**Product**
A 10-inch long-range FPV quadcopter, sold built and ready to bind. Our brand sells it to hobby pilots who fly far out and carry extra equipment. It is made for us under contract.

**Volume and cost**
- 12,000 a year
- Factory cost up to €210, for a shop price near €480

**Targets**
- Lifts 2.5 kg of payload beside the pilot's 1.1 kg pack
- Thrust of twice the fully loaded weight, in 10 s bursts
- At most 1.15 kg without pack
- Outline with propellers turning: at most 620 × 620 mm
- The frame bears 44 N of upward thrust at any one rotor
- Camera angle set by hand, from level to 30° up, and held in flight
- Control and video to 5 km in open country
- Crash damage is repaired part by part with hand tools and a soldering iron

**Must fit**
- 6S pack (22.2 V, 25.2 V full), up to 140 × 50 mm in plan, XT60 connector: 60 A steady, 120 A for 10 s
- 20 mm battery straps
- 19 mm micro camera with M2 side holes
- Flight boards on a 30.5 mm square
- Motors on four M3 screws, 19 mm circle
- Propellers with a 5 mm bore
- Analogue video on 5.8 GHz, SMA antenna; control on 868 MHz

**Use**
- Outdoors, 0 to 40 °C, dust and grass; no flying in rain
- Rough landings on bare ground

**Maker**
- A drone maker with its own small-motor line
- Moulds may have two side slides at most
- Assembly is by hand at benches

# The design

**Ten-inch blades beside a battery**

I start with weight. An allowance of 0.95 kg for the craft, 1.1 kg of pack and 2.5 kg of payload make 4.55 kg, or 44.6 N. Each rotor hovers at 11 N, and twice the weight asks 22 N of each.

The pack lies on top, because a pack underneath would need long legs and would take every rough landing. So it stands at blade height, and the discs must leave room for it. A square layout with rotors 262 mm apart both ways is the most compact. At the rear corners of a 140 mm pack, which sits 9 mm behind the middle, it leaves only 31 mm between the left and right discs, and the pack is 50 mm wide. I keep 262 mm fore and aft, where the discs clear each other by 8 mm, and spread the sides to 307 mm. That leaves 76 mm at the same corners. The swept outline is 516 × 561 mm.

Using the whole 620 mm both ways would lengthen each arm from 163 to 219 mm. It would bend 2.4 times as far, and gain nothing that the pack needs.

**Four arms from one outline**

The arm carries 44 N at 163 mm from its bolt, a moment of 7.2 N m. Round tubes would be light, but they need clamps at both ends, and the cost target rules out that many extra pieces. I rout flat arms from 3K carbon-fibre epoxy sheet, 55 GPa, 7 mm thick. The parts list books this sheet under phenolic laminate; real phenolic is far too soft for the frame.

Taking the neck's width, 15 mm, over the whole length, deflection is 44 × 163³ / (3 × 55,000 × 429) = 2.7 mm. With the true taper and the plates' support I expect 2.3 mm, and a natural frequency near 58 Hz. That is 3,500 rpm, below the 13,500 × √(5/44) = 4,550 rpm of a hover without payload. A 5 mm arm would be 2.7 times softer and ring near 35 Hz, closer to the flight controller's own corrections. Aluminium arms of this shape would add about 120 g, most of the slack in the mass target.

The arms are symmetrical through their thickness, so two lie upside down and one program cuts all four. Their roots meet in a mitre on the centre line. Each has its own M3 bolt and shares a second with its neighbour.

They are clamped between a 3 mm bottom plate, 202 mm long, and a short 3 mm middle plate. A full-length middle plate would leave 20 mm under the top plate, and the video transmitter alone is 22 mm high. Kept short, it leaves 30 mm in both end bays. The 2 mm top plate stands on four 30 mm and four 20 mm bought standoffs.

**Thrust, torque and the current limit**

A gearbox would only add parts, so the rotors are driven directly. The motor has a bought stator of 31 × 15 mm, wound for 900 rpm/V, which gives 0.0106 N m/A: 0.64 N m at 60 A and 0.74 N m at the controller's 70 A.

The XT60 sets the limit for all four together. Its 120 A at 22.2 V is 666 W a rotor. A ten-inch disc needs at least √(25³ / (2 × 1.225 × 0.0507)) = 355 W for 25 N, so 100 N in all asks 53% overall efficiency, which is a lot; the target's 89 N asks 45%. The firmware holds the sum to 120 A for 10 s.

One rotor at 44 N is another matter. It needs 828 W in an ideal disc, and the shaft gives 0.74 × 1,414 rad/s = 1,050 W at 13,500 rpm. Few propellers reach 79%, so I treat 44 N as a frame load, not a promised thrust.

Base and bell are turned from 7075 aluminium, the flux ring from steel tube. At 48,000 shafts a year, cold heading and thread rolling pay for their dies, and only the seats, the collar and the lower end are ground. Two 685 bearings sit 20 mm apart between centres. The shaft slides in their inner rings, and an O-ring under the lower one preloads the pair. With the foot off, one screw frees the bell.

The propellers are moulded in glass-filled nylon, one mould for each hand. Their 127 mm pitch puts the no-slip speed near 103 km/h: a load carrier, not a racer.

**Soft parts where it hits the ground**

Feet, camera cheeks and tail holder are moulded in TPU. The feet wrap the arms' tips and lift the bottom plate 7 mm off the floor. The two cheeks are one part turned over, which saves a mould. Cheeks and tail holder grip the standoffs with crush ribs, so they need no screws of their own. The camera's screws squeeze the cheeks' webs against its sides, and friction holds the tilt.

**Wires in the wash, antennas clear of carbon**

Three 16 AWG leads run along each arm through a glued polycarbonate cover, cut from extruded profile. Two 12 AWG leads pass the transmitter to the bought four-channel speed controller. That board and the flight controller stand on silicone grommets on the 30.5 mm square. A 1,000 µF capacitor is tied to the middle plate's tail.

Carbon blocks radio, so both antennas sit behind the plates: the 868 MHz dipole across the tail, and the 180 mm video antenna leaning back from a sloping deck. The receiver's five-way plug can't enter the transmitter's 9 V socket.

**Building and mending it**

The bottom plate lies in a nest with the arm bolts standing in it. Arms and middle plate drop over them, and the standoffs are screwed on. The transmitter follows, then the motors, built aside, with their feet and leads. Next come boards, camera with cheeks, tail holder, top plate, straps and antenna, and last the propellers.

To change an arm I strip its motor, unsolder three leads, and take out the arm's bolt and the shared one. A notch round a stack screw's head lets the arm slide out along its mitre.

A bent shaft takes a new rotor, which has to be sold as a spare, balanced with its shaft. With the propeller and foot off and one screw out, the old one lifts off.

**Check against the brief**

- Payload, 2.5 kg: to be tested. Hover should take about 35 A, within the plug's 60 A.
- Twice the loaded weight: to be tested. 100 N would be 2.2 times the tallied craft's 45.2 N.
- Mass, 1.15 kg: met on paper. The budget is 950 g; a piece-by-piece tally comes nearer 1,010 g.
- Outline: met, 516 × 561 mm of 620 × 620 mm.
- 44 N on the frame: to be tested. The arm bends about 2.3 mm with 65 MPa at its bolt hole, but the O-ring lies in the thrust path, so the rotor will rise slightly; how far has to be worked out.
- Camera angle: range met, 21.5° down to 37° up for level to 30°. The friction's hold is to be tested.
- 5 km of control and video: to be tested.
- Repair: met for arms, whole motors, boards and soft parts, with hex keys, a spanner and an iron; a new arm also needs its lead cover glued on. Missed for a bent shaft alone: it is pressed into the bell, so it means a new rotor from the spares. Whether that will do is still to be asked of the buyer.
- Interfaces: met in size (camera 19 mm, boards 30.5 mm, motor circle 19 mm, propeller bore 5.1 mm, straps 20 mm), except that a safe rear strap is missed. The XT60 is listed for 60 A, and 120 A for 10 s; the heat in plug and leads is to be tested. The discs leave 76 mm at the pack's rear corners, and 61 mm if it is pushed back to the plug.
- 0 to 40 °C, dust and landings: to be tested. The motors are open to dirt; only their bearings are shielded.
- Two side slides a mould: met as drawn. The cheek takes two for its standoff bore, the tail holder two for its side openings, feet and propellers none.
- Cost: not costed. The €210 needs quotes and a count of the labour. Flat routed arms, one cheek mould and headed shafts serve it.

Three weak spots remain. An empty rear strap can stand up into a propeller's disc; as laid, it passes about 2 mm under the blades, so it must be drawn tight or taken off before the motors run. A pilot will forget that, and a struck blade can fly at people, so a safe rear strap is missed. Before release it must move forward to where the pack always fills it: its path between the blades and the motor leads has to be worked out, and its hold on a 140 mm pack tested. The model still has it under the blades. The lens reaches up to 2.3 mm ahead of the cheeks, so a head-on crash can strike it first; the cheeks' noses must be lengthened past it. And there is no fuse or switch: only unplugging the pack isolates the craft. Either one could fail in flight and stop all four rotors, so I fit neither, and a short circuit after a crash lasts until the pilot pulls the plug. That hazard stays open: the buyer must say whether a fuse that bears the 120 A bursts is wanted.

design.py (build123d, millimetres) builds the pieces and their assembly, and ends with product, the parts list, where each made piece names the folder of its shop programs. Its other words: bodies: what moves as one, the first standing still; joins: how the copies of a body hold; joints: a tree, each at 0 in the pose drawn; holds_by: the pair that keeps a setting, or hand, or load; flexible: thin and springy; stops: copies that meet at the end of a range; cables: drawn only; order: each copy with the way it comes from, and how far; show: about six seconds of the product at work; carries: the load of its use; yearly: how many are made in a year; spec: the ratings, loads, sizes and flows of such a product; drives: what moves each axis; tools: tool points with their payload; balances: it walks, flies, swims or balances; tolerances: datums, sizes and fits that matter, by piece. Part 1 of 2:

FILE: design.py
"""10-inch long-range FPV quadcopter: 6S, analogue video. x points forward, y to the craft's left."""
import functools
import math

from build123d import *


# ---- Frame: bottom plate, arms, middle plate, standoffs, top plate
SHEET = "3K carbon-fibre epoxy laminate, 0/90, E 55 GPa"  # the stock of plates and arms: 44 N bend an arm 2.3 mm, and it rings at 58 Hz
LAMINATE = "phenolic laminate"
SOFT = "TPU"  # 95 Shore A, black: feet, cheeks and tail holder
PLATE_T, ARM_T, TOP_T = 3, 7, 2
LONG_POST, POST_D = 30, 6
ARM_Z = 10  # the feet lift the arms so far off the floor
BOTTOM_Z, MIDDLE_Z, TOP_Z = ARM_Z - PLATE_T, ARM_Z + ARM_T, ARM_Z + LONG_POST
DECK_Z, ROOF_Z = MIDDLE_Z + PLATE_T, TOP_Z + TOP_T
SHORT_POST = TOP_Z - DECK_Z
FRONT_X, REAR_X, END_Y = 92, -98, 15.5  # long standoffs
BOLT_X, BOLT_Y = 33, 23.5  # each arm's own bolt, under a short standoff
KEY_X = 24  # the bolt that two arms share
STACK, SMALL_STACK, BAY_SQUARE = 30.5, 20, 25.5  # standard board patterns
FRONT_BAY_X, REAR_BAY_X = 59, -66
M3_CLEAR, M25_CLEAR, M2_CLEAR = 3.2, 2.7, 2.2
ACCESS_D, SMALL_ACCESS_D, CENTRE_HOLE_D = 5, 4.5, 2.5
SLOT_W, SLOT_L, SLOT_Y = 2, 20, 16  # slots for cable ties
CORNER_R = 1  # inside corners of the routed windows
CLINCH_HOLE, CLINCH_D, CLINCH_H, CLINCH_SHANK = 4.2, 6.3, 1.5, 0.9
SPARE_HOLES = [(25, 25), (71, 15.5)]  # for an action camera's mount
# Half outlines from nose to tail: x, y, corner radius
WAIST = [(35, 33, 4), (16, 22.5, 25), (-16, 22.5, 25), (-35, 33, 4)]
BOTTOM_EDGE = [(100, 12, 10), (98, 19.5, 3), (46, 26, 8), *WAIST, (-46, 25.5, 8), (-102, 19, 3), (-102, 11, 2), (-94, 7, 4)]
MIDDLE_EDGE = [(31, 5, 3), (41, 17, 6), (42, 26, 4), *WAIST, (-42, 26, 4), (-41, 18, 3), (-46.5, 10, 3)]  # its tail carries the capacitor
TOP_EDGE = [(90.5, 10, 1.6), (97, 10, 1), (97, 19.5, 3), (22, 29, 5), (13, 22, 6), (-13, 22, 6), (-22, 28.5, 5), (-36, 28, 5),
            (-45, 21, 6), (-102, 19.5, 3), (-110, 13, 3)]
WINDOW_W, WINDOW_POINT = 13, 6
BOTTOM_WINDOWS = [(55, 33), (82, 63), (-56, -78)]  # square end, pointed end
VENT_W, VENT_POINT = 11, 12
TOP_VENTS = [(38, 77), (-89, -62)]
CHEVRON_L, CHEVRON_T = 8, 6
CHEVRONS = [(0, 1), (17, 1), (-45, -1)]  # point, and the way its wings run
PAD_T = 2.5  # holds the pack clear of the screw heads
PAD_EDGE = [(-73, 6.5, 1), (55, 6.5, 1), (55, 9, 1), (41, 16, 6), (-59, 16, 6), (-73, 9, 1)]

# ---- Arm: x runs from its bolt to the motor
ARM_ANGLE, ARM_L, ARM_ROOT_W, ARM_NECK_W = 53, 163, 17, 15
MOTOR_PAD_W, NECK_BACK, PAD_BACK, PAD_FRONT, PAD_TIP, TIP_W = 22, 27, 9, 9.5, 22.5, 7
MITRE_FROM, MITRE_TO, MITRE_GAP, HEAD_NOTCH_D = 15, 29.5, 0.1, 6  # the roots meet on the centre line
MOTOR_PCD, SHAFT_HOLE_D = 19, 8  # standard 19 mm motor mount
COVER_FROM, COVER_L, COVER_W, COVER_H, COVER_WALL = 50, 84, 11, 4.8, 0.8
WRAP_AT, WRAP_Z, WRAP_L, WRAP_W, WRAP_H, WRAP_SLOPE = 27, 24.5, 26, 12, 5.5, 9
SLEEVE_FROM, SLEEVE_L = 136, 9
LEAD_D, LEAD_PITCH, LEAD_Z = 2.8, 3, MIDDLE_Z + COVER_H / 2  # 16 AWG silicone wire, 200 C

# ---- Foot: origin under the motor, on the arm's underside
FOOT_WALL, FOOT_PLAY, FOOT_BACK, FOOT_DRAFT, FOOT_SEAT, COUNTERBORE_D = 2, 0.1, -1, 2, 2.7, 6.2
BUSH_D, BUSH_L, BUSH_HOLE = 4.5, 2.5, 4.4  # the motor screws tighten on these bushes, and only pinch the foot
SOLE_T, SOLE_EDGE = 4.5, [(21, 3), (9.5, 10.5), (0.5, 10.5)]
KEEL_TOP = [(24, 1.4), (13, 5.5), (-1, 5), (-9, 1.5)]
KEEL_WAIST = [(22, 1.2), (12.5, 5), (0, 4.5), (-5, 1.4)]
KEEL_BOTTOM = [(15.5, 0.6), (11, 1.6), (4, 1.6), (2, 0.6)]
FOOT_POCKET_X, FOOT_POCKET_L, FOOT_POCKET_W, FOOT_POCKET_H = 8, 14, 4.4, 5.5  # cores the keel out

# ---- Motor 3115, 900 rpm/V
BASE_D, BASE_T, SCALLOP_R, SCALLOP_AT = 26, 4.5, 6, 14.5
LEDGE_D, TUBE_D, TUBE_TOP, TUBE_BORE = 15.6, 13.95, 26.5, 9.5
BEARING_ID, BEARING_OD, BEARING_W, BEARING_SEAT = 5, 11, 5, 10.99  # 685ZZ in an N7 seat
SEAT_BAND = [-0.013, 0.005]  # 11 N7, from the seat as drawn
JOURNAL_D, INNER_RING_D, LOWER_BEARING_Z = 4.99, 6.9, 1.5  # the shaft slides in the inner rings: the O-ring preloads them, and the bell lifts off
STATOR_D, STATOR_BORE, STATOR_H, STATOR_Z, TEETH = 31, 14, 15, 8.5, 12
YOKE_D, TOOTH_W, SHOE_T, SHOE_GAP = 17, 2.6, 1, 1.8
COIL_FROM, COIL_TO, COIL_INNER_W, COIL_OUTER_W, COIL_OVERHANG = 8.8, 14, 4.4, 6.4, 2.5
TAIL_FROM, TAIL_TO = 11.5, 17  # where the leads leave the winding
BELL_D, RING_BORE, RING_Z, RING_TOP = 37.3, 34.1, 5.5, 26  # a wall of 1.6 carries the magnets' flux at 1.7 T
MAGNETS, MAGNET_W, AIR_GAP, GLUE_LINE = 14, 6, 0.3, 0.05
SPIGOT_D, SPIGOT_Z, BELL_BORE, CEILING_Z = 34.18, 23.5, 31.75, 27.5
COMB_D, COMB_Z, MAGNET_PLAY = 33.6, 21.5, 0.1  # teeth under the spigot space the magnets, and lead the flux ring on
RIM_Z, CROWN_D, CROWN_Z, SEAT_D, SEAT_FOOT_Z, SEAT_Z = 27, 30, 30.3, 15, 31.2, 32
SPOKES, SPOKE_W, WINDOW_FROM, WINDOW_TO, WINDOW_R = 6, 3.4, 8.5, 15.8, 1.7
HUB_BORE, PRESS_D, PRESS_TOP = 6, 6.03, 31.1  # above it a cone leads the bell on
COLLAR_D, FLANGE_D, FLANGE_Z = 6.9, 8.5, 26.8  # the collar stands on the inner ring only; the flange takes the propeller nut's pull
SHAFT_D, SHAFT_Z, SHAFT_TOP, THREAD_FROM, END_TAP_L = 5, 0.6, 48.5, 38, 7  # M5 propeller thread, M3 in the lower end
END_BAND, SHOULDER_BAND = 0.03, 0.05  # plus or minus: the shaft's ground end and the bearings' shoulders set the O-ring's squeeze
PROP_THREAD_P, THREAD_BLANK_D, DIE_CONE_L, DIE_R = 0.8, 4.48, 0.5, 0.2  # the shaft is cold headed, and its thread rolled
LEAD_IN = 0.3
WASHER_T, WASHER_D, O_RING_CORD = 0.5, 7, 1.2

# ---- Propeller 10 x 5, three blades: origin on its seat
PROP_R, PROP_PITCH, BLADES = 127, 127, 3
HUB_D, HUB_H, PROP_BORE, PROP_LEAD_IN, PROP_DRAFT = 21, 8, 5.1, 0.5, 1  # 5 mm standard bore
HUB_POCKETS, POCKET_D, POCKET_AT, POCKET_H = 6, 4.4, 6.4, 5.5
EDGE_LAND, CAMBER, BLADE_Z = 0.6, 0.035, 4
# Stations: radius, leading edge, trailing edge, thickness, blade angle (None: that of the pitch)
BLADE = [(6, 6.5, -6.5, 5.8, 12), (12, 8, -7.5, 4.3, 19), (20, 10.8, -9.6, 3.2, 25), (30, 13.4, -11.4, 2.8, 26), (42, 14.6, -12, 2.5, 24),
         (56, 14.4, -11, 2.3, None), (72, 13.2, -9.4, 2.1, None), (90, 11.2, -7.5, 1.8, None), (106, 9.2, -6.2, 1.6, None),
         (116, 7.8, -5.4, 1.4, None), (122, 6.5, -4.9, 1.3, None), (125, 4.8, -4.6, 1.2, None), (PROP_R, 1.5, -4.4, 1, None)]
NUT_FLANGE_D, NUT_AF, NUT_H = 11.8, 8, 7  # DIN 6926 M5
# Rotor number: side along x, side along y, hand (1: anticlockwise from above), angle of a blade as it stands
ROTORS = {1: (-1, -1, -1, 0), 2: (1, -1, 1, 16), 3: (-1, 1, 1, 0), 4: (1, 1, -1, -3)}

# ---- Camera and cheeks: origin on the tilt axis
CAMERA_X, CAMERA_Z, CAMERA_TILT = 84, ARM_Z + LONG_POST / 2, 10
CAMERA_DOWN, CAMERA_UP = -21.5, 37  # where the lens meets the plates
CAMERA_W, CAMERA_BACK, CAMERA_FRONT, CAMERA_TAP_L = 19, 7, 8, 5.5  # micro camera standard, M2 side holes
NECK_D, LENS_D, LENS_FROM, LENS_TO, GLASS_D = 12, 16, 14, 21, 13
CHEEK_Y, CHEEK_BACK, CHEEK_SHOULDER, CHEEK_NOSE, NOSE_H = 20, 87.5, 98, 104, 5
WEB_T, WEB_BACK, WEB_H = 3, 77, 14
PIVOT_HOLE_D, PIVOT_WASHER_D, PIVOT_WASHER_T = 2.3, 5, 0.3  # the screws turn with the camera and squeeze the elastic webs against it: their friction holds the tilt
SPARE_PIVOT_Z = 6  # holes for a higher or lower camera
CHEEK_DRAFT, CHEEK_POCKET_H, CHEEK_POCKET = 1, 6.5, [(101.8, 2, 1), (97, 12, 1)]  # the pocket cores the nose out from inside
POST_BORE, POST_WINDOW_W, POST_WINDOW_H, CORE_DRAFT = 6.2, 4.5, 21, 0.6  # the bore widens from its middle to both ends
RIBS, RIB_BORE, RIB_R, RIB_LEAD = 3, 5.7, 0.8, 2  # crush ribs grip each standoff

# ---- Tail holder, antennas and battery plug
HOLDER_Y, HOLDER_WALL, HOLDER_SLEEVE_D, HOLDER_DECK_T = 19, 2, 9, 4
SMA_GRIP, SMA_POCKET_AF, SMA_POCKET_L = 2.5, 8.3, 12.4  # a pocket under the deck holds the socket's flats
HOLDER_SIDE = [(REAR_X, ARM_Z), (-123, ARM_Z, 1), (-123, 13.5, 2), (-115, 21, 2), (-123, 35), (-115, TOP_Z), (REAR_X, TOP_Z)]
FIN_HOLE, FIN_HOLE_D = (-119, 13), 2
SMA_X, SMA_Z, SMA_LEAN = -121, 37.5, 36  # where the antenna's axis meets the sloping deck
DECK_EDGE = [(7.5, 17, 2), (-3, 17, 2), (-10, 6, 2)]  # in the deck's plane, about the socket
DECK_TIP_X = -128.4  # a land on the deck's tip takes the gate
TUBE_HOLE_X, TUBE_HOLE_Y, TUBE_HOLE_D, TUBE_BOSS_D, TUBE_BOSS_H = 2, 11, 3, 7, 1.5  # for whip antennas; the holes stand upright, along the mould's pull
SMA_D, SMA_HOLE, SMA_AF, SMA_L, SMA_NUT_T, SMA_PLUG_Z, SMA_PLUG_L = 6.35, 6.6, 8, 8.5, 2, 4, 8  # SMA, 1/4-36 UNS
STEM_D, STEM_STRAIGHT, STEM_R, STEM_BEND, BOOT_D, BOOT_L, CAP_D, CAP_H = 4, 35, 400, 19, 6, 17, 18, 16
DIPOLE_X, DIPOLE_Z, DIPOLE_L, DIPOLE_D, DIPOLE_TIP_D, DIPOLE_TIP_L = -113, 15, 150, 2, 2.8, 16
BALUN_L, BALUN_D, BALUN_END_D, STUB_D, STUB_L, CLIP_GAP = 34, 7, 4, 3.5, 7, 1.4  # the dipole's body centres it between the fins
PLUG_X, PLUG_L, PLUG_W, PLUG_H, PLUG_PROUD = -103.5, 15.8, 8.2, 16, 1  # XT60, panel type
PLUG_PIN_Y, PLUG_EAR_Y, PLUG_EAR_T, PLUG_CUP_L, PLUG_PLAY = 3.6, 10.5, 4, 5, 0.2

# ---- Boards
BOARD_T, BOARD_HOLE = 1.6, 4
GROMMET_D, GROMMET_FOOT, GROMMET_H = 6.3, 3, 6.2
ESC_Z = DECK_Z + CLINCH_H + GROMMET_FOOT
FC_Z = ESC_Z + GROMMET_H
FC_W, FC_CORNER_R = 38, 3.5
ESC_L, ESC_W, ESC_PAD_Y, ESC_PAD_X, BATTERY_PAD_X, BATTERY_PAD_Y = 41, 40, 21.5, (3, 8, 13), -23.5, 5.5
ESC_SOCKET_Y, CAMERA_SOCKET_Y, VIDEO_SOCKET_Y, RADIO_SOCKET_Y, SOCKET_H = 3.5, -6.5, -5, 5, 2.9  # JST SH
SOCKET_PROUD, CAMERA_SOCKET_Z = 2, 3  # on camera and transmitter
CAPACITOR_D, CAPACITOR_L, CAPACITOR_X = 12.5, 20, -30
LEG_D, LEG_Y, LOOP_FROM, LOOP_TO, LOOP_H = 0.6, 2.5, 1.2, 3.6, 3.5
TIE_X, TIE_W, TIE_T, TIE_HEAD = CAPACITOR_X - CAPACITOR_L / 2, 2.5, 1, (4.7, 3.6, 5)  # standard 2.5 mm cable tie
RX_X, RX_Y, RX_W, RX_H, TAPE_T = -32, 13, 12, 3, 1
POWER_D, CORE_D, CORE_PITCH = 4.2, 0.8, 1  # 12 AWG and 28 AWG silicone wire

# ---- Video transmitter: origin under the middle of its four screws
VTX_BACK, VTX_FRONT, VTX_W, VTX_H, VTX_R = -22, 14, 26, 22, 4
VTX_RIBS, VTX_RIB_PITCH, VTX_FINS, VTX_FIN_PITCH, VTX_GROOVE_W, VTX_GROOVE_DEPTH = 3, 4.5, 5, 3.5, 2, 2.5  # ribs along its sides, fins on top
VTX_SPACER, VTX_TAP_L, VTX_SOCKET_Y, MMCX_Z, MMCX_D, MMCX_L = 3, 6, -7, 4, 3.6, 3
VTX_Z, VTX_LEAD_Z = ARM_Z + VTX_SPACER, 17  # the battery leads lie along its foot

# ---- Straps: middle lines (y, z) from the buckle, under the top plate, over, through the buckle and back
STRAP_W, STRAP_T, BUCKLE_WIRE, BUCKLE_SPAN = 20, 1.5, 2, 10
STRAP_Z = TOP_Z - STRAP_T / 2
SEAMS, SEAM_W = (16, 80), 0.8  # rows of stitches across the webbing, from its free end
# x and turn place the strap, and its loop leans back by tilt; bar is the sewn bar of its buckle, and lean the way to the other
# Corners have y, z, a radius and, where the webbing twists, the rise from its rear edge to its front edge
FRONT_STRAP = dict(x=1, turn=-5, tilt=0, bar=(-37, 30), lean=215, corners=[
    (-25, STRAP_Z, 8), (33, STRAP_Z, 13), (34, 73, 18), (-4, 79, 50), (-30, 69, 25), (-44, 21, 20), (-51, 12, 3.5), (-58, 18, 3.5),
    (-48, 35, 40), (-32, 71, 27), (-4, 81.2, 52), (22, 77.2, 0)])
# Where the empty rear loop reaches into the propeller's disc, its rear edge dips under the blades
REAR_STRAP = dict(x=-75, turn=21, tilt=14, bar=(-61, 32), lean=105, corners=[
    (-30, STRAP_Z, 20), (34, STRAP_Z, 10), (31, 73.5, 17, 2), (-13, 67, 40, 6), (-37, 48.5, 30, 11), (-60, 36.8, 12), (-73, 35.5, 4), (-74, 45.5, 5),
    (-39.5, 49.7, 26, 12), (-14, 69.1, 42, 6), (28, 75.2, 0, 2)])

UP = (Align.CENTER, Align.CENTER, Align.MIN)
DOWN = (Align.CENTER, Align.CENTER, Align.MAX)


def polar(r, degrees):
    return Vector(r * math.cos(math.radians(degrees)), r * math.sin(math.radians(degrees)))


def square(side, x=0):
    """The four corners of a hole pattern."""
    return [(x + a * side / 2, b * side / 2) for a in (1, -1) for b in (1, -1)]


def pair(x, y):
    return [(x, y), (x, -y)]


def both_sides(half):
    """A whole outline from its half on +y."""
    return [*half, *((x, -y, *r) for x, y, *r in reversed(half) if y)]


def outline(corners):
    """A face through corners (x, y) or (x, y, radius)."""
    face = Face(Wire.make_polygon([c[:2] for c in corners]))
    for x, y, *radius in corners:
        if radius and radius[0]:
            face = face.fillet_2d(radius[0], [face.vertices().sort_by_distance((x, y, 0))[0]])
    return face if face.normal_at().Z > 0 else -face


def drill(places, d):
    """Round holes in the open sketch."""
    add([Pos(x, y) * Face(Wire.make_circle(d / 2)) for x, y in places], mode=Mode.SUBTRACT)


def section_xz(points):
    """A half section (radius, z), ready to revolve."""
    return Plane.XZ * outline(points)


def on_arm(x, y):
    """A point of the frame's plan, in the front left arm's coordinates."""
    p = Vector(x - BOLT_X, y - BOLT_Y).rotate(Axis.Z, -ARM_ANGLE)
    return p.X, p.Y


END_POSTS = pair(FRONT_X, END_Y) + pair(REAR_X, END_Y)
ARM_BOLTS = pair(BOLT_X, BOLT_Y) + pair(-BOLT_X, BOLT_Y)
KEY_BOLTS = [(KEY_X, 0), (-KEY_X, 0)]
MOTOR_HOLES = square(MOTOR_PCD / math.sqrt(2))  # the outer two first
VTX_HOLES = square(SMALL_STACK, REAR_BAY_X)


# ======== Frame
def make_bottom_plate():
    with BuildPart() as plate:
        with BuildSketch():
            add(outline(both_sides(BOTTOM_EDGE)))
            for end, point in BOTTOM_WINDOWS:
                shoulder = point + math.copysign(WINDOW_POINT, end - point)
                add(outline(both_sides([(end, WINDOW_W / 2, CORNER_R), (shoulder, WINDOW_W / 2, 4), (point, 0, CORNER_R)])), mode=Mode.SUBTRACT)
            with Locations(*pair(FRONT_BAY_X, SLOT_Y), *pair(REAR_BAY_X, SLOT_Y), *pair(0, SMALL_STACK / 2)):
                SlotOverall(SLOT_L, SLOT_W, mode=Mode.SUBTRACT)
            drill(END_POSTS + ARM_BOLTS + KEY_BOLTS + square(STACK, REAR_BAY_X), M3_CLEAR)
            drill(square(STACK), ACCESS_D)
            drill(square(SMALL_STACK), SMALL_ACCESS_D)
            drill([(0, 0)], CENTRE_HOLE_D)
            for x in (FRONT_BAY_X, REAR_BAY_X):
                drill(square(SMALL_STACK, x) + square(BAY_SQUARE, x), M2_CLEAR)
        extrude(amount=PLATE_T)
    return plate.part


def make_middle_plate():
    with BuildPart() as plate:
        with BuildSketch():
            add(outline(both_sides(MIDDLE_EDGE)))
            drill(ARM_BOLTS, M3_CLEAR)
            drill(KEY_BOLTS + square(STACK), CLINCH_HOLE)  # for press nuts
            with Locations(*pair(TIE_X, (CAPACITOR_D + SLOT_W) / 2)):
                SlotOverall(TIE_W + SLOT_W, SLOT_W, mode=Mode.SUBTRACT)
        extrude(amount=PLATE_T)
    return plate.part


def make_top_plate():
    with BuildPart() as plate:
        with BuildSketch():
            add(outline(both_sides(TOP_EDGE)))
            for a, b in TOP_VENTS:
                add(outline(both_sides([(a, 0, CORNER_R), (a + VENT_POINT, VENT_W / 2, 4), (b - VENT_POINT, VENT_W / 2, 4), (b, 0, CORNER_R)])), mode=Mode.SUBTRACT)
            for x, way in CHEVRONS:
                wing = [(0, 0), (CHEVRON_L, VENT_W / 2), (CHEVRON_L + CHEVRON_T, VENT_W / 2), (CHEVRON_T, 0)]
                add(outline(both_sides([(x + way * u, v, 0.8) for u, v in wing])), mode=Mode.SUBTRACT)
            with Locations((PLUG_X, 0)):
                RectangleRounded(PLUG_W + 2 * PLUG_PLAY, PLUG_L + 2 * PLUG_PLAY, CORNER_R, mode=Mode.SUBTRACT)
            drill(pair(PLUG_X, PLUG_EAR_Y), M25_CLEAR)
            drill(END_POSTS + ARM_BOLTS + [p for hole in SPARE_HOLES for p in pair(*hole)], M3_CLEAR)
        extrude(amount=TOP_T)
    return plate.part


def motor_pad(x=0, grow=0):
    """The half outline of an arm's tip, about a motor at x."""
    return [(x + PAD_TIP + grow, TIP_W / 2 + grow / 2), (x + PAD_FRONT + grow / 4, MOTOR_PAD_W / 2 + grow)]


def make_arm():
    """All four are alike: two lie upside down."""
    heel = on_arm(MITRE_TO, MITRE_GAP)
    toe = on_arm(MITRE_FROM, MITRE_GAP)
    tip = [(*p, 2) for p in motor_pad(ARM_L)] + [(ARM_L - PAD_BACK, MOTOR_PAD_W / 2, 8), (ARM_L - NECK_BACK, ARM_NECK_W / 2, 40)]
    with BuildPart() as arm:
        with BuildSketch():
            add(outline([*tip, (toe[0] + 7, ARM_ROOT_W / 2, 1), (*toe, 1), (*heel, 1), (heel[0] + 7, -ARM_ROOT_W / 2, 6), *((x, -y, r) for x, y, r in reversed(tip))]))
            drill([(0, 0), on_arm(KEY_X, 0)] + [(ARM_L + x, y) for x, y in MOTOR_HOLES], M3_CLEAR)
            drill([on_arm(STACK / 2, STACK / 2)], HEAD_NOTCH_D)  # clears a stack screw's head, so that the arm slides out along its mitre
            drill([(ARM_L, 0)], SHAFT_HOLE_D)
        extrude(amount=ARM_T)
    return arm.part


def make_battery_pad():
    with BuildPart() as pad:
        extrude(outline(PAD_EDGE), amount=PAD_T)
    return pad.part


def cover_section():
    """The flat tube that guards three motor leads; its underside lies on y = 0."""
    with BuildSketch() as section:
        for inset, mode in ((0, Mode.ADD), (COVER_WALL, Mode.SUBTRACT)):
            add(outline([(y * (COVER_W / 2 - inset), z, r) for y, z, r in (
                (1, inset, 0.4), (1, COVER_H - inset, 2 - inset), (-1, COVER_H - inset, 2 - inset), (-1, inset, 0.4))]), mode=mode)
    return section.sketch.face()


def make_lead_cover():
    with BuildPart() as cover:
        extrude(Plane.YZ * cover_section(), amount=COVER_L)
    return cover.part


def foot_pocket():
    """The core of the keel."""
    with BuildPart() as pocket:
        with BuildSketch():
            with Locations((FOOT_POCKET_X, 0)):
                SlotOverall(FOOT_POCKET_L, FOOT_POCKET_W)
        extrude(amount=-FOOT_POCKET_H, taper=FOOT_DRAFT)
    return pocket.part


def make_foot():
    """A faceted bumper round the arm's tip, with a keel to land on."""
    def level(half, z):
        return Pos(0, 0, z) * outline(both_sides(half))

    def rim(grow, back=FOOT_BACK):
        return [*motor_pad(grow=grow), (back, MOTOR_PAD_W / 2 + grow)]

    lean = ARM_T * math.tan(math.radians(FOOT_DRAFT))
    outside = FOOT_PLAY + FOOT_WALL
    with BuildPart() as foot:
        loft([level(SOLE_EDGE, -SOLE_T), level(rim(outside), 0), level(rim(outside - lean, FOOT_BACK + 2), ARM_T)], ruled=True)
        loft([level(rim(FOOT_PLAY, FOOT_BACK - 1), 0), level(rim(FOOT_PLAY + lean, FOOT_BACK - 1), ARM_T)], ruled=True, mode=Mode.SUBTRACT)
        loft([level(KEEL_BOTTOM, -ARM_Z), level(KEEL_WAIST, -SOLE_T), level(KEEL_TOP, 0)], ruled=True)
        add(foot_pocket(), mode=Mode.SUBTRACT)
        with BuildSketch(Plane.XY.offset(-FOOT_SEAT)):
            with Locations(*MOTOR_HOLES[:2]):
                Circle(COUNTERBORE_D / 2)
        extrude(amount=-ARM_Z, taper=-FOOT_DRAFT, mode=Mode.SUBTRACT)
        with Locations(*MOTOR_HOLES[:2]):
            Cylinder(BUSH_HOLE / 2, FOOT_SEAT, align=DOWN, mode=Mode.SUBTRACT)
    return foot.part


def post_bore(side):
    """The room for a standoff, from z = 0: a loose bore with tapered crush ribs, one of them opposite the window on that side."""
    mouth = POST_BORE / 2 + LONG_POST / 2 * math.tan(math.radians(CORE_DRAFT))
    with BuildPart() as rib:
        revolve(section_xz([(0, 0), (RIB_R / 4, 0), (RIB_R, RIB_LEAD), (RIB_R, LONG_POST - RIB_LEAD), (RIB_R / 4, LONG_POST), (0, LONG_POST)]))
    with BuildPart() as bore:
        revolve(section_xz([(0, 0), (mouth, 0), (POST_BORE / 2, LONG_POST / 2), (mouth, LONG_POST), (0, LONG_POST)]))
        with PolarLocations(RIB_BORE / 2 + RIB_R, RIBS, -90 * side):
            add(rib.part, mode=Mode.SUBTRACT)
    return bore.part


def post_window(side):
    """The slot that bares a standoff on that side, about the standoff's middle."""
    with BuildPart() as window:
        with BuildSketch(Plane(origin=(0, 0, 0), x_dir=(0, 0, 1), z_dir=(0, side, 0))):
            SlotOverall(POST_WINDOW_H, POST_WINDOW_W)
        extrude(amount=POST_D, taper=-CHEEK_DRAFT)
    return window.part


CHEEK_FACE = Plane((-CAMERA_X, CAMERA_W / 2, 0), x_dir=(1, 0, 0), z_dir=(0, 1, 0))  # against the camera; x as in the craft
CHEEK_POST = Pos(FRONT_X - CAMERA_X, END_Y, 0)


def cheek_cores():
    """The pocket in the nose, and the three pivot holes."""
    with BuildPart() as cores:
        extrude(CHEEK_FACE * outline(both_sides(CHEEK_POCKET)), amount=CHEEK_POCKET_H, taper=CHEEK_DRAFT)
        with Locations(CHEEK_FACE):
            with Locations(*((CAMERA_X, z) for z in (-SPARE_PIVOT_Z, 0, SPARE_PIVOT_Z))):
                Cylinder(PIVOT_HOLE_D / 2, WEB_T, align=UP)
    return cores.part


def make_cheek():
    """The left one; turned over, it is the right one. Origin on the tilt axis, on the craft's centre line."""
    h, inner, web = LONG_POST / 2, CAMERA_W / 2, CAMERA_W / 2 + WEB_T
    lean = (CHEEK_Y - web) * math.tan(math.radians(CHEEK_DRAFT))
    side = [(CHEEK_NOSE, NOSE_H / 2, 2), (CHEEK_SHOULDER, h, 2), (CHEEK_BACK, h), (WEB_BACK, WEB_H / 2, 3)]
    plan = [(WEB_BACK, 0), (CHEEK_NOSE, 0), (CHEEK_NOSE, CHEEK_Y - 2.5), (FRONT_X + 3, CHEEK_Y, 6), (CHEEK_BACK + lean, CHEEK_Y, 3), (CHEEK_BACK, web, 0.5), (WEB_BACK, web)]
    with BuildPart() as cheek:
        extrude(CHEEK_FACE * outline(both_sides(side)), amount=CHEEK_Y - inner + 1, taper=CHEEK_DRAFT)
        extrude(Pos(-CAMERA_X, 0, 0) * outline(plan), amount=LONG_POST, both=True, mode=Mode.INTERSECT)
        add([CHEEK_POST * Pos(0, 0, -h) * post_bore(1), CHEEK_POST * post_window(1), cheek_cores()], mode=Mode.SUBTRACT)
    return cheek.part


SMA_PLANE = Plane((SMA_X, 0, SMA_Z)).rotated((0, -SMA_LEAN, 0))


def holder_inside():
    """The room between the tail holder's sides, which widens downward."""
    inner, lean = HOLDER_Y - HOLDER_WALL, LONG_POST * math.tan(math.radians(CORE_DRAFT))
    with BuildPart() as inside:
        extrude(Plane.YZ.offset(REAR_X) * outline([(inner + lean, ARM_Z), (inner, TOP_Z), (-inner, TOP_Z), (-inner - lean, ARM_Z)]), amount=2 * LONG_POST, both=True)
    return inside.part


def make_tail_holder():
    """Is pushed on to the rear standoffs, and carries the antenna socket and the dipole. In the craft's coordinates."""
    sleeve, lean = HOLDER_SLEEVE_D / 2, LONG_POST * math.tan(math.radians(CORE_DRAFT))
    with BuildPart() as holder:
        extrude(Plane.XZ * outline(HOLDER_SIDE), amount=HOLDER_Y, both=True)
        add(holder_inside(), mode=Mode.SUBTRACT)
        with Locations(*((x, y, ARM_Z) for x, y in pair(REAR_X, END_Y))):
            Cone(sleeve - lean, sleeve, LONG_POST, align=UP)
        extrude(SMA_PLANE * outline(both_sides([(x, y + HOLDER_WALL / 2, r) for x, y, r in DECK_EDGE])), amount=-HOLDER_DECK_T)
        split(bisect_by=Plane.YZ.offset(DECK_TIP_X))
        with BuildSketch(SMA_PLANE.offset(TUBE_BOSS_H)):
            with Locations(*pair(TUBE_HOLE_X, TUBE_HOLE_Y)):
                Circle(TUBE_BOSS_D / 2)
        extrude(amount=2 * TUBE_BOSS_H, dir=(0, 0, -1))
        with Locations(*(SMA_PLANE.from_local_coords((x, y, TUBE_BOSS_H)) for x, y in pair(TUBE_HOLE_X, TUBE_HOLE_Y))):
            Cylinder(TUBE_HOLE_D / 2, LONG_POST, mode=Mode.SUBTRACT)
        with Locations(SMA_PLANE):
            Cylinder(SMA_HOLE / 2, 3 * HOLDER_DECK_T, mode=Mode.SUBTRACT)
        with BuildSketch(SMA_PLANE.offset(-SMA_GRIP)):
            RectangleRounded(SMA_POCKET_L, SMA_POCKET_AF, 1)
        extrude(amount=HOLDER_DECK_T, dir=(0, 0, -1), mode=Mode.SUBTRACT)
        with BuildSketch(Plane.XZ):  # keyholes that the dipole snaps into from below
            with Locations((DIPOLE_X, DIPOLE_Z)):
                Circle(DIPOLE_D / 2 + 0.05)
                Polygon((CLIP_GAP / 2, 0), (-CLIP_GAP / 2, 0), (-CLIP_GAP / 2, -2), (-DIPOLE_D, ARM_Z - DIPOLE_Z), (DIPOLE_D, ARM_Z - DIPOLE_Z), (CLIP_GAP / 2, -2), align=None)
            drill([FIN_HOLE], FIN_HOLE_D)
        extrude(amount=HOLDER_Y, both=True, mode=Mode.SUBTRACT)
        for side in (1, -1):
            add([Pos(REAR_X, side * END_Y, ARM_Z) * post_bore(side), Pos(REAR_X, side * END_Y, CAMERA_Z) * post_window(side)], mode=Mode.SUBTRACT)
    return holder.part


# ======== Motor
def base_foot():
    """The plan of the base's cross-shaped foot."""
    with BuildSketch() as foot:
        Circle(BASE_D / 2)
        with PolarLocations(SCALLOP_AT, 4):
            Circle(SCALLOP_R, mode=Mode.SUBTRACT)
    return foot.sketch.face()


def make_motor_base():
    seat, bore, tube = BEARING_SEAT / 2, TUBE_BORE / 2, TUBE_D / 2
    lower, upper = LOWER_BEARING_Z + BEARING_W, TUBE_TOP - BEARING_W
    with BuildPart() as base:
        extrude(base_foot(), amount=BASE_T)
        revolve(section_xz([(0, 0), (LEDGE_D / 2, 0), (LEDGE_D / 2, STATOR_Z), (tube, STATOR_Z), (tube, TUBE_TOP - LEAD_IN), (tube - LEAD_IN, TUBE_TOP), (0, TUBE_TOP)]))
        revolve(section_xz([(0, 0), (seat + LEAD_IN, 0), (seat, LEAD_IN), (seat, lower), (bore, lower), (bore, upper), (seat, upper),
                            (seat, TUBE_TOP - LEAD_IN), (seat + LEAD_IN, TUBE_TOP), (0, TUBE_TOP)]), mode=Mode.SUBTRACT)
        with Locations(*MOTOR_HOLES):
            Cylinder(3 / 2, BASE_T, align=UP, mode=Mode.SUBTRACT)  # M3
    return base.part


def make_stator_core():
    with BuildPart() as core:
        with BuildSketch(Plane.XY.offset(STATOR_Z)):
            Circle(STATOR_D / 2)
            Circle(STATOR_D / 2 - SHOE_T, mode=Mode.SUBTRACT)
            with PolarLocations(STATOR_D / 2, TEETH, 180 / TEETH):
                Rectangle(4 * SHOE_T, SHOE_GAP, mode=Mode.SUBTRACT)
            with PolarLocations(0, TEETH):
                Rectangle((STATOR_D - SHOE_T) / 2, TOOTH_W, align=(Align.MIN, Align.CENTER))
            Circle(YOKE_D / 2)
            Circle(STATOR_BORE / 2, mode=Mode.SUBTRACT)
        extrude(amount=STATOR_H)
        chamfer([e for e in core.edges().filter_by(GeomType.CIRCLE) if e.radius < YOKE_D / 2 - 1], LEAD_IN)
    return core.part


def make_winding():
    """Twelve coils, the ring of links under them, and the tail that takes the three leads."""
    middle, low = STATOR_Z + STATOR_H / 2, STATOR_Z - COIL_OVERHANG
    with BuildPart() as coil:
        for x, w in ((COIL_FROM, COIL_INNER_W), (COIL_TO, COIL_OUTER_W)):
            with BuildSketch(Plane.YZ.offset(x)):
                with Locations((0, middle)):
                    RectangleRounded(w, STATOR_H + 2 * COIL_OVERHANG, 2)
        loft()
        with Locations((0, 0, middle)):
            Box(STATOR_D, TOOTH_W, STATOR_H, mode=Mode.SUBTRACT)
    with BuildPart() as winding:
        with PolarLocations(0, TEETH):
            add(coil.part)
        revolve(section_xz([(TAIL_FROM, low - 0.6), (TAIL_FROM + 1.5, low - 0.6), (TAIL_FROM + 1.5, low + 0.6), (TAIL_FROM, low + 0.6)]))
        extrude(Plane.XZ * outline([(-TAIL_FROM - 0.2, low), (-TAIL_FROM - 0.2, 1, 2), (-TAIL_TO, 1), (-TAIL_TO, COVER_H - 1), (-COIL_TO, BASE_T), (-COIL_TO, low)]),
                amount=1.5 * LEAD_PITCH, both=True)
    return winding.part


def bell_windows():
    with BuildSketch() as windows:
        Circle(WINDOW_TO)
        Circle(WINDOW_FROM, mode=Mode.SUBTRACT)
        with PolarLocations(WINDOW_TO / 2 + 1, SPOKES):
            Rectangle(WINDOW_TO, SPOKE_W, mode=Mode.SUBTRACT)
        fillet(windows.vertices(), WINDOW_R)
    return windows.sketch


def make_bell():
    spigot, comb, bore = SPIGOT_D / 2, COMB_D / 2, HUB_BORE / 2
    with BuildPart() as bell:
        revolve(section_xz([(bore, SEAT_Z), (bore, CEILING_Z + LEAD_IN), (bore + LEAD_IN, CEILING_Z), (BELL_BORE / 2, CEILING_Z), (BELL_BORE / 2, COMB_Z),
                            (comb, COMB_Z), (comb, SPIGOT_Z), (spigot, SPIGOT_Z + LEAD_IN), (spigot, RING_TOP), (BELL_D / 2, RING_TOP), (BELL_D / 2, RIM_Z),
                            (CROWN_D / 2, CROWN_Z), (SEAT_D / 2, SEAT_FOOT_Z), (SEAT_D / 2, SEAT_Z)]))
        extrude(Pos(0, 0, CEILING_Z) * bell_windows(), amount=SEAT_Z - CEILING_Z, mode=Mode.SUBTRACT)
        with BuildSketch(Plane.XY.offset(COMB_Z)):
            with PolarLocations(BELL_BORE / 2, MAGNETS):
                Rectangle(BELL_D - BELL_BORE, MAGNET_W + MAGNET_PLAY)
        extrude(amount=SPIGOT_Z - COMB_Z, mode=Mode.SUBTRACT)
    return bell.part


def make_flux_ring():
    bore, outside = RING_BORE / 2, BELL_D / 2
    with BuildPart() as ring:
        revolve(section_xz([(bore, RING_Z), (outside - LEAD_IN, RING_Z), (outside, RING_Z + LEAD_IN), (outside, RING_TOP), (bore + LEAD_IN, RING_TOP), (bore, RING_TOP - LEAD_IN)]))
    return ring.part


def make_magnet():
    with BuildPart() as magnet:
        with BuildSketch(Plane.XY.offset(STATOR_Z)):
            Circle(RING_BORE / 2 - GLUE_LINE)
            Circle(STATOR_D / 2 + AIR_GAP, mode=Mode.SUBTRACT)
            Rectangle(BELL_D, MAGNET_W, align=(Align.MIN, Align.CENTER), mode=Mode.INTERSECT)
        extrude(amount=STATOR_H)
    return magnet.part


def make_shaft():
    r, journal, press, blank = SHAFT_D / 2, JOURNAL_D / 2, PRESS_D / 2, THREAD_BLANK_D / 2
    run_out = THREAD_FROM - PROP_THREAD_P
    with BuildPart() as shaft:
        revolve(section_xz([(0, SHAFT_Z), (journal - LEAD_IN, SHAFT_Z), (journal, SHAFT_Z + LEAD_IN), (journal, TUBE_TOP), (COLLAR_D / 2, TUBE_TOP),
                            (COLLAR_D / 2, FLANGE_Z), (FLANGE_D / 2, FLANGE_Z, DIE_R), (FLANGE_D / 2, CEILING_Z, DIE_R), (press, CEILING_Z), (press, PRESS_TOP),
                            (r, SEAT_Z), (r, run_out - DIE_CONE_L), (blank, run_out), (blank, THREAD_FROM), (r, THREAD_FROM),
                            (r, SHAFT_TOP - 2 * LEAD_IN), (r - 2 * LEAD_IN, SHAFT_TOP), (0, SHAFT_TOP)]))
        bottom = SHAFT_Z + END_TAP_L
        revolve(section_xz([(0, SHAFT_Z), (1.5, SHAFT_Z), (1.5, bottom), (1.25, bottom), (1.25, bottom + 1.5), (0, bottom + 2.25)]), mode=Mode.SUBTRACT)  # M3 and its drill
    return shaft.part


# ======== Propeller
def blade_line(station, hand, s, side=0):
    """A point of a blade's section: s runs from the leading edge (0) to the trailing edge (1); side is 1 on the back, -1 on the face."""
    r, lead, trail, thick, angle = station
    slope = math.tan(math.radians(angle)) if angle else PROP_PITCH / (2 * math.pi * r)
    y = lead + (trail - lead) * s
    middle = BLADE_Z + (y - (lead + trail) / 2) * slope + CAMBER * (lead - trail) * (4 * s * (1 - s) - 0.5)
    swell = math.sin(math.pi * s ** 0.7) if 0 < s < 1 else 0
    return Vector(r, hand * y, middle + side * (EDGE_LAND + (thick - EDGE_LAND) * swell) / 2)


def blade_curve(station, hand, side):
    steps = [0, 0.06, 0.18, 0.36, 0.58, 0.8, 1]
    return Edge.make_spline([blade_line(station, hand, s, side) for s in steps], parameters=steps)


def blade_section(station, hand):
    back, face = blade_curve(station, hand, 1), blade_curve(station, hand, -1)
    return Face(Wire([back, Edge.make_line(back @ 1, face @ 1), face, Edge.make_line(face @ 0, back @ 0)]))


def hub_pockets():
    with BuildPart() as pockets:
        with BuildSketch():
            with PolarLocations(POCKET_AT, HUB_POCKETS):
                Circle(POCKET_D / 2)
        extrude(amount=POCKET_H, taper=PROP_DRAFT)
    return pockets.part


@functools.cache
def make_propeller(hand):
    bore, lean = PROP_BORE / 2, HUB_H / 2 * math.tan(math.radians(PROP_DRAFT))
    with BuildPart() as blade:
        loft([blade_section(station, hand) for station in BLADE])
    with BuildPart() as propeller:
        revolve(section_xz([(0, 0), (HUB_D / 2 - lean, 0), (HUB_D / 2, BLADE_Z), (HUB_D / 2 - lean, HUB_H, 0.5), (0, HUB_H)]))
        with PolarLocations(0, BLADES):
            add(blade.part)
        revolve(section_xz([(0, 0), (bore + PROP_LEAD_IN, 0), (bore, PROP_LEAD_IN), (bore, HUB_H), (0, HUB_H)]), mode=Mode.SUBTRACT)
        add(hub_pockets(), mode=Mode.SUBTRACT)
    return propeller.part


def make_propeller_cw():
    return make_propeller(-1)


def make_propeller_ccw():
    return make_propeller(1)


# ======== Boards
def make_flight_controller():
    with BuildPart() as board:
        with BuildSketch():
            RectangleRounded(FC_W, FC_W, FC_CORNER_R)
            drill(square(STACK), BOARD_HOLE)
        extrude(amount=BOARD_T)
    return board.part


def make_speed_controller():
    """Four channels: 24 transistors, twelve motor pads, two battery pads, a shunt and the signal socket."""
    with BuildPart() as esc:
        with BuildSketch():
            RectangleRounded(ESC_L, ESC_W, 3)
            with Locations(*(p for x in ESC_PAD_X for p in pair(x, ESC_PAD_Y - 1) + pair(-x, ESC_PAD_Y - 1))):
                Rectangle(3, 5)
            with Locations((BATTERY_PAD_X + 1, 0)):
                RectangleRounded(7, 2 * BATTERY_PAD_Y + 7, 1)
            drill(square(STACK), BOARD_HOLE)
        extrude(amount=BOARD_T)
        for z, align in ((BOARD_T, UP), (0, DOWN)):
            with Locations((0, 0, z)):
                with GridLocations(5.8, 29, 4, 2):
                    Box(5, 6, 1, align=align)
                with GridLocations(17.4, 15, 2, 2):
                    Box(5, 6, 1, align=align)
        with Locations((0, 0, BOARD_T)):
            with GridLocations(2.4, 4.2, 5, 4):  # ceramic capacitors
                Box(1.6, 3.2, 1.4, align=UP)
            with Locations((-16, 0)):
                Box(5, 6.4, 0.8, align=UP)
            with Locations((ESC_L / 2 - 2.5, ESC_SOCKET_Y)):
                Box(4.3, 10, SOCKET_H, align=UP)
        with GridLocations(5.5, 7, 2, 2):  # one controller a channel
            Box(4, 4, 0.9, align=DOWN)
    return esc.part


def make_capacitor():
    """Lies along -x from its sealed end. Each leg reaches its battery pad through a loop, which lets the board move on its grommets."""
    pad = ESC_Z + BOARD_T + LEG_D / 2 - DECK_Z - CAPACITOR_D / 2
    with BuildPart() as leg:
        with BuildLine(Plane.XZ) as path:
            FilletPolyline((0, 0), (LOOP_FROM, 0), (LOOP_FROM, LOOP_H), (LOOP_TO, LOOP_H), (LOOP_TO, pad), (BATTERY_PAD_X - CAPACITOR_X + 2, pad), radius=1.5 * LEG_D)
        with BuildSketch(Plane.YZ):
            Circle(LEG_D / 2)
        sweep(path=path.wire())
    with BuildPart() as capacitor:
        Cylinder(CAPACITOR_D / 2, CAPACITOR_L, rotation=(0, -90, 0), align=UP)
        fillet(capacitor.edges().filter_by(GeomType.CIRCLE), 0.8)
        with Locations(*pair(0, LEG_Y)):
            add(leg.part)
    return capacitor.part


def make_cable_tie():
    """Drawn tight over the capacitor and under the middle plate. Origin on the capacitor's axis."""
    r = CAPACITOR_D / 2
    with BuildPart() as tie:
        with BuildSketch(Plane.YZ):
            for grow, mode in ((TIE_T, Mode.ADD), (0, Mode.SUBTRACT)):
                side, low = r + grow, -r - PLATE_T - grow
                Circle(side, mode=mode)
                add(outline([(side, 0), (-side, 0), (-side, low, grow), (side, low, grow)]), mode=mode)
        extrude(amount=TIE_W / 2, both=True)
        with Locations((0, -r, 0)):
            Box(*TIE_HEAD, align=(Align.CENTER, Align.MAX, Align.MAX))
    return tie.part


def make_video_transmitter():
    """The board lies in the foot of a ribbed heat sink."""
    length, middle = VTX_FRONT - VTX_BACK, (VTX_FRONT + VTX_BACK) / 2
    with BuildPart() as vtx:
        with BuildSketch():
            with Locations((middle, 0)):
                RectangleRounded(length, VTX_W, VTX_R)
        extrude(amount=VTX_H)
        with BuildSketch(Plane.YZ.offset(VTX_BACK)):
            with Locations(*((side * VTX_W / 2, VTX_H - VTX_RIB_PITCH * (k + 1)) for side in (1, -1) for k in range(VTX_RIBS))):
                Rectangle(2 * VTX_GROOVE_DEPTH, VTX_GROOVE_W)
            with Locations((0, VTX_H)):
                with GridLocations(VTX_FIN_PITCH, 1, VTX_FINS, 1):
                    Rectangle(VTX_GROOVE_W, 2 * VTX_GROOVE_DEPTH)
        extrude(amount=length, mode=Mode.SUBTRACT)
        with Locations(*square(SMALL_STACK)):
            Cylinder(1, VTX_TAP_L, align=UP, mode=Mode.SUBTRACT)  # M2
        with Locations((VTX_BACK, 0, MMCX_Z)):
            Cylinder(MMCX_D / 2, MMCX_L, rotation=(0, -90, 0), align=UP)  # MMCX socket
        with Locations((VTX_FRONT, VTX_SOCKET_Y, VTX_H - SOCKET_H / 2)):  # four-way socket
            Box(2 * SOCKET_PROUD, 6, SOCKET_H)
    return vtx.part


def make_block(length, width, height):
    with BuildPart() as block:
        with BuildSketch():
            RectangleRounded(length, width, 1)
        extrude(amount=height)
    return block.part


def make_grommet():
    with BuildPart() as grommet:
        r, neck, top = GROMMET_D / 2, BOARD_HOLE / 2, GROMMET_FOOT + BOARD_T
        revolve(section_xz([(1.5, 0), (r, 0), (r, GROMMET_FOOT), (neck, GROMMET_FOOT), (neck, top), (r - 0.5, top), (r - 0.5, GROMMET_H, 0.4), (1.5, GROMMET_H)]))
    return grommet.part


# ======== Camera, antennas, battery plug
def make_camera():
    with BuildPart() as camera:
        with BuildSketch(Plane.YZ.offset(-CAMERA_BACK)):
            RectangleRounded(CAMERA_W, CAMERA_W, 2)
        extrude(amount=CAMERA_BACK + CAMERA_FRONT)
        revolve(outline([(CAMERA_FRONT, 0), (CAMERA_FRONT, NECK_D / 2), (LENS_FROM - 1, NECK_D / 2), (LENS_FROM, LENS_D / 2), (LENS_TO, LENS_D / 2, 0.5),
                         (LENS_TO, GLASS_D / 2), (LENS_TO - 1, GLASS_D / 2), (LENS_TO - 1, 0)]), axis=Axis.X)
        with Locations(*pair(0, CAMERA_W / 2)):
            Cylinder(1, 2 * CAMERA_TAP_L, rotation=(90, 0, 0), mode=Mode.SUBTRACT)  # M2
        with Locations((-CAMERA_BACK, 0, CAMERA_SOCKET_Z)):  # three-way socket
            Box(SOCKET_PROUD, 5, SOCKET_H, align=(Align.MAX, Align.CENTER, Align.CENTER))
    return camera.part


def make_lens_glass():
    with BuildPart() as glass:
        with BuildSketch():
            with BuildLine():
                Polyline((LENS_TO + 1, 0), (LENS_TO - 1, 0), (LENS_TO - 1, GLASS_D / 2), (LENS_TO - 0.3, GLASS_D / 2))
                TangentArc((LENS_TO + 1, 0), (LENS_TO - 0.3, GLASS_D / 2), tangent=(0, 1))
            make_face()
        revolve(axis=Axis.X)
    return glass.part

def make_sma_socket():
    """A bulkhead jack; z = 0 is the deck's upper face."""
    with BuildPart() as socket:
        with BuildSketch(Plane.XY.offset(-SMA_GRIP)):
            RegularPolygon(SMA_AF / 2, 6, major_radius=False)
        extrude(amount=-2)
        with Locations((0, 0, -SMA_GRIP)):
            Cylinder(SMA_D / 2, SMA_L + SMA_GRIP, align=UP)
            Cylinder(1.8, 7, align=DOWN)  # crimp sleeve
    return socket.part


def make_antenna_plug():
    with BuildPart() as plug:
        with BuildSketch(Plane.XY.offset(SMA_PLUG_Z)):
            RegularPolygon(SMA_AF / 2, 6, major_radius=False)
        extrude(amount=SMA_PLUG_L - 2)
        with Locations((0, 0, SMA_PLUG_Z)):
            Cylinder(SMA_AF / 2 - 0.2, SMA_PLUG_L, align=UP)
            Cylinder(BOOT_D / 2 - 0.3, SMA_PLUG_L + 3, align=UP)
            Cylinder(SMA_D / 2, SMA_L - SMA_PLUG_Z, align=UP, mode=Mode.SUBTRACT)
    return plug.part


def make_antenna():
    """Boot, semi-rigid stem bent toward the upright, and the cap over the radiator."""
    start = SMA_PLUG_Z + SMA_PLUG_L + 3
    with BuildPart() as antenna:
        with BuildLine(Plane.XZ) as stem:
            Line((0, start), (0, STEM_STRAIGHT))
            JernArc((0, STEM_STRAIGHT), (0, 1), STEM_R, -STEM_BEND)
        with BuildSketch(Plane.XY.offset(start)):
            Circle(STEM_D / 2)
        sweep(path=stem.wire())
        revolve(section_xz([(0, start), (BOOT_D / 2, start), (BOOT_D / 2, start + BOOT_L - 4), (STEM_D / 2 + 0.2, start + BOOT_L), (0, start + BOOT_L)]))
        end = Plane(stem.wire().vertices().sort_by(Axis.Z)[-1].center()).rotated((0, STEM_BEND, 0))
        revolve(end * section_xz([(0, -2), (BOOT_D / 2 - 0.5, -2), (BOOT_D / 2, 2), (CAP_D / 2 - 0.5, 2, 1), (CAP_D / 2 - 0.5, CAP_H - 2), (CAP_D / 2, CAP_H - 2),
                                  (CAP_D / 2, CAP_H + 1, 1), (CAP_D / 4, CAP_H + 2.5, 8), (0, CAP_H + 2.5)]), axis=Axis(end.origin, end.z_dir))
    return antenna.part


def make_dipole():
    with BuildPart() as dipole:
        Cylinder(DIPOLE_D / 2, DIPOLE_L - DIPOLE_TIP_L, rotation=(90, 0, 0))
        with Locations(*pair(0, (DIPOLE_L - DIPOLE_TIP_L) / 2)):
            Cylinder(DIPOLE_TIP_D / 2, DIPOLE_TIP_L, rotation=(90, 0, 0))
        revolve(outline(both_sides([(0, BALUN_L / 2), (BALUN_END_D / 2, BALUN_L / 2), (BALUN_D / 2, STUB_D)])), axis=Axis.Y)
        Cylinder(STUB_D / 2, STUB_L, rotation=(0, 90, 0), align=UP)
    return dipole.part


def make_battery_plug():
    """The XT60's housing; z = 0 is the top plate's underside."""
    top = TOP_T + PLUG_PROUD
    w, l = PLUG_W / 2, PLUG_L / 2

    def keyed(inset):
        return outline([(w - inset, -l + inset, 0.8), (w - inset, l - 2.6), (w - 2.6, l - inset), (2.6 - w, l - inset), (inset - w, l - 2.6), (inset - w, -l + inset, 0.8)])

    with BuildPart() as plug:
        extrude(Pos(0, 0, top) * keyed(0), amount=-PLUG_H)
        with BuildSketch():
            SlotCenterToCenter(2 * PLUG_EAR_Y, 5.6, rotation=90)
        extrude(amount=-PLUG_EAR_T)
        extrude(Pos(0, 0, top) * keyed(0.8), amount=-PLUG_H / 2, mode=Mode.SUBTRACT)
        with Locations(*pair(0, PLUG_EAR_Y)):
            Cylinder(2.5 / 2, PLUG_EAR_T, align=DOWN, mode=Mode.SUBTRACT)  # M2.5 inserts
        with Locations(*pair(0, PLUG_PIN_Y)):
            Cylinder(3.5 / 2, 2 * PLUG_H, mode=Mode.SUBTRACT)
    return plug.part


def make_plug_pin():
    top = TOP_T + PLUG_PROUD
    with BuildPart() as pin:
        revolve(section_xz([(0, top - 0.5), (1.75, top - 0.5, 1), (1.75, top - PLUG_H), (2.2, top - PLUG_H), (2.2, top - PLUG_H - PLUG_CUP_L), (0, top - PLUG_H - PLUG_CUP_L)]))
    return pin.part


# ======== Straps, wraps and sleeves
def strap_plane(way, side):
    """The leaning plane of a strap's front edge (side = 1), its rear edge (-1) or its middle (0), with its origin under the top plate."""
    return Plane((side * STRAP_W / 2, 0, TOP_Z), x_dir=(0, 1, 0), z_dir=polar(1, way["tilt"]).rotate(Axis.X, 90))


def in_strap_plane(way, side, y, z, radius=0, rise=0):
    return Vector(y, (z + side * rise / 2 - STRAP_Z) / polar(1, way["tilt"]).X - STRAP_T / 2)


def on_strap(way, side, *corner):
    return strap_plane(way, side).from_local_coords(in_strap_plane(way, side, *corner))


def strap_edge(way, side):
    """One edge of the webbing, and the places where the seams meet it."""
    bar, *corners = (in_strap_plane(way, side, *corner) for corner in (way["bar"], *way["corners"]))
    with BuildSketch(strap_plane(way, side)) as edge:
        with BuildLine():
            middle = FilletPolyline(bar + (corners[0] - bar).normalized() * (BUCKLE_WIRE / 2 + STRAP_T), *corners, radius=[c[2] for c in way["corners"][:-1]])
            offset(amount=STRAP_T / 2)
        make_face()
    path = middle.wire()
    seams = [path @ s + (path % s).rotate(Axis.Z, 90) * STRAP_T / 2 for s in (1 - back / path.length for back in SEAMS)]
    return edge.sketch.face(), [strap_plane(way, side).from_local_coords(p) for p in seams]


def make_strap(way):
    """Hook-and-loop webbing, sewn round one bar of its buckle."""
    (front, front_seams), (rear, rear_seams) = strap_edge(way, 1), strap_edge(way, -1)
    with BuildPart() as strap:
        loft([rear, front], ruled=True)
        for a, b in zip(rear_seams, front_seams):
            with Locations(Plane((a + b) / 2, z_dir=b - a)):
                Cylinder(SEAM_W / 2, 2 * STRAP_W, mode=Mode.SUBTRACT)
        with Locations(on_strap(way, 0, *way["bar"])):
            Cylinder(BUCKLE_WIRE / 2 + STRAP_T, STRAP_W, rotation=(0, 90, 0))
            Cylinder(BUCKLE_WIRE / 2, STRAP_W, rotation=(0, 90, 0), mode=Mode.SUBTRACT)
        before, tip = (on_strap(way, 0, *c) for c in way["corners"][-2:])
        across = on_strap(way, 1, *way["corners"][-1]) - tip
        with BuildSketch(Plane(tip, x_dir=before - tip, z_dir=across.cross(tip - before))):  # the free end is cut round
            Rectangle(STRAP_W - 4, STRAP_W + 2)
            with Locations((STRAP_W / 2 - 0.5, 0)):
                Circle(STRAP_W / 2 + 0.3, mode=Mode.SUBTRACT)
        extrude(amount=STRAP_T / 2 + 0.4, both=True, mode=Mode.SUBTRACT)
    return strap.part


def make_buckle():
    """A ring of steel wire; the sewn bar lies on the x axis."""
    with BuildPart() as buckle:
        with BuildSketch(mode=Mode.PRIVATE) as ring:
            with Locations((0, BUCKLE_SPAN / 2)):
                RectangleRounded(STRAP_W + 5, BUCKLE_SPAN, 2)
        with BuildSketch(Plane.YZ):
            Circle(BUCKLE_WIRE / 2)
        sweep(path=ring.wire())
    return buckle.part


def make_lead_wrap():
    """Cloth tape round the leads, thicker at both ends."""
    with BuildPart() as wrap:
        with BuildSketch(Plane.YZ):
            RectangleRounded(WRAP_W - 0.8, WRAP_H - 0.8, 1.6)
        extrude(amount=WRAP_L / 2, both=True)
        for x in (-WRAP_L / 2, WRAP_L / 2 - 7.5):
            with BuildSketch(Plane.YZ.offset(x)):
                RectangleRounded(WRAP_W, WRAP_H, 2)
            extrude(amount=7.5)
        with BuildSketch(Plane.YZ):
            SlotOverall(3 * LEAD_PITCH, LEAD_PITCH)
        extrude(amount=WRAP_L, both=True, mode=Mode.SUBTRACT)
    return wrap.part


def make_lead_sleeve():
    with BuildPart() as sleeve:
        with BuildSketch(Plane.YZ):
            SlotOverall(2 * LEAD_PITCH + COVER_H, COVER_H)
            SlotOverall(3 * LEAD_PITCH, LEAD_PITCH, mode=Mode.SUBTRACT)
        extrude(amount=SLEEVE_L)
    return sleeve.part


# ======== Standard parts
BUTTON_HEADS = {2.5: (4.7, 1.4, 1.5), 3: (5.7, 1.65, 2)}  # ISO 7380: head diameter, height, key
CAP_HEADS = {2: (3.8, 2, 1.5), 3: (5.5, 3, 2.5)}  # ISO 4762


@functools.cache
def make_screw(d, length, button=True):
    across, high, key = (BUTTON_HEADS if button else CAP_HEADS)[d]
    with BuildPart() as screw:
        with BuildSketch(Plane.XZ):
            with BuildLine():
                Polyline((key * 0.6, high), (0, high), (0, -length), (d * 0.38, -length), (d / 2, d * 0.12 - length), (d / 2, 0), (across / 2, 0), (across / 2, high * 0.15))
                if button:
                    RadiusArc((across / 2, high * 0.15), (key * 0.6, high), -across * 0.55)
                else:
                    Polyline((across / 2, high * 0.15), (across / 2, high * 0.9), (across / 2 - high * 0.1, high), (key * 0.6, high))
            make_face()
        revolve()
        with BuildSketch(Plane.XY.offset(high)):
            RegularPolygon(key / 2, 6, major_radius=False)
        extrude(amount=-high * 0.6, mode=Mode.SUBTRACT)
    return screw.part


@functools.cache
def make_ring(outside, bore, height, edge=0):
    """Standoffs, spacers, washers and the rings of a bearing."""
    with BuildPart() as ring:
        Cylinder(outside / 2, height, align=UP)
        Cylinder(bore / 2, height, align=UP, mode=Mode.SUBTRACT)
        if edge:
            chamfer(ring.edges().filter_by(GeomType.CIRCLE), edge)
    return ring.part


def make_nut(d, flats, height):
    with BuildPart() as nut:
        with BuildSketch():
            RegularPolygon(flats / 2, 6, major_radius=False)
            Circle(d / 2, mode=Mode.SUBTRACT)
        extrude(amount=height)
    return nut.part


def make_propeller_nut():
    with BuildPart() as nut:
        add(make_nut(SHAFT_D, NUT_AF, NUT_H - 1.8))
        r = SHAFT_D / 2
        revolve(section_xz([(r, 0), (NUT_FLANGE_D / 2, 0), (NUT_FLANGE_D / 2, 1), (NUT_AF / 2 - 0.2, 2), (NUT_AF / 2 - 0.2, NUT_H, 0.8), (r, NUT_H)]))
    return nut.part


def make_press_nut():
    with BuildPart() as nut:
        revolve(section_xz([(1.5, -CLINCH_SHANK), (CLINCH_HOLE / 2, -CLINCH_SHANK), (CLINCH_HOLE / 2, 0), (CLINCH_D / 2, 0), (CLINCH_D / 2, CLINCH_H), (1.5, CLINCH_H)]))
    return nut.part


def make_o_ring():
    with BuildPart() as ring:
        Torus((SHAFT_D + O_RING_CORD) / 2, O_RING_CORD / 2)
    return ring.part


# ======== Places
def heading(n):
    sx, sy = ROTORS[n][:2]
    return math.degrees(math.atan2(sy * polar(1, ARM_ANGLE).Y, sx * polar(1, ARM_ANGLE).X))


def arm_at(n, along=0, z=0):
    """A place on arm n, so far out from its bolt."""
    return Pos(ROTORS[n][0] * BOLT_X, ROTORS[n][1] * BOLT_Y, z) * Rot(0, 0, heading(n)) * Pos(along, 0, 0)


def motor_at(n, z=0):
    return arm_at(n, ARM_L, MIDDLE_Z + z)


def rotor_at(n, z=0):
    return Pos(motor_at(n, z).position) * Rot(0, 0, ROTORS[n][3])


def strap_at(way):
    return Pos(way["x"], 0, 0) * Rot(0, 0, way["turn"])


OVER = Rot(180, 0, 0)
CAMERA_AT = Pos(CAMERA_X, 0, CAMERA_Z) * Rot(0, -CAMERA_TILT, 0)
CAMERA_PIVOTS = [CAMERA_AT * Rot(-90 * s, 0, 0) * Pos(0, 0, CAMERA_W / 2 + WEB_T) for s in (1, -1)]
CLOCKWISE, ANTICLOCKWISE = ([n for n in ROTORS if ROTORS[n][2] == hand] for hand in (-1, 1))
BEARING_ZS = (LOWER_BEARING_Z, TUBE_TOP - BEARING_W)

if __name__ == "__main__":
    arm, foot, cover, wrap, sleeve = make_arm(), make_foot(), make_lead_cover(), make_lead_wrap(), make_lead_sleeve()
    base, core, winding, bell, flux_ring = make_motor_base(), make_stator_core(), make_winding(), make_bell(), make_flux_ring()
    magnet, shaft, o_ring, propeller_nut = make_magnet(), make_shaft(), make_o_ring(), make_propeller_nut()
    cheek, pad, grommet, press_nut, buckle, pin = make_cheek(), make_battery_pad(), make_grommet(), make_press_nut(), make_buckle(), make_plug_pin()
    stack_nut = make_nut(3, 5.5, 2.4)
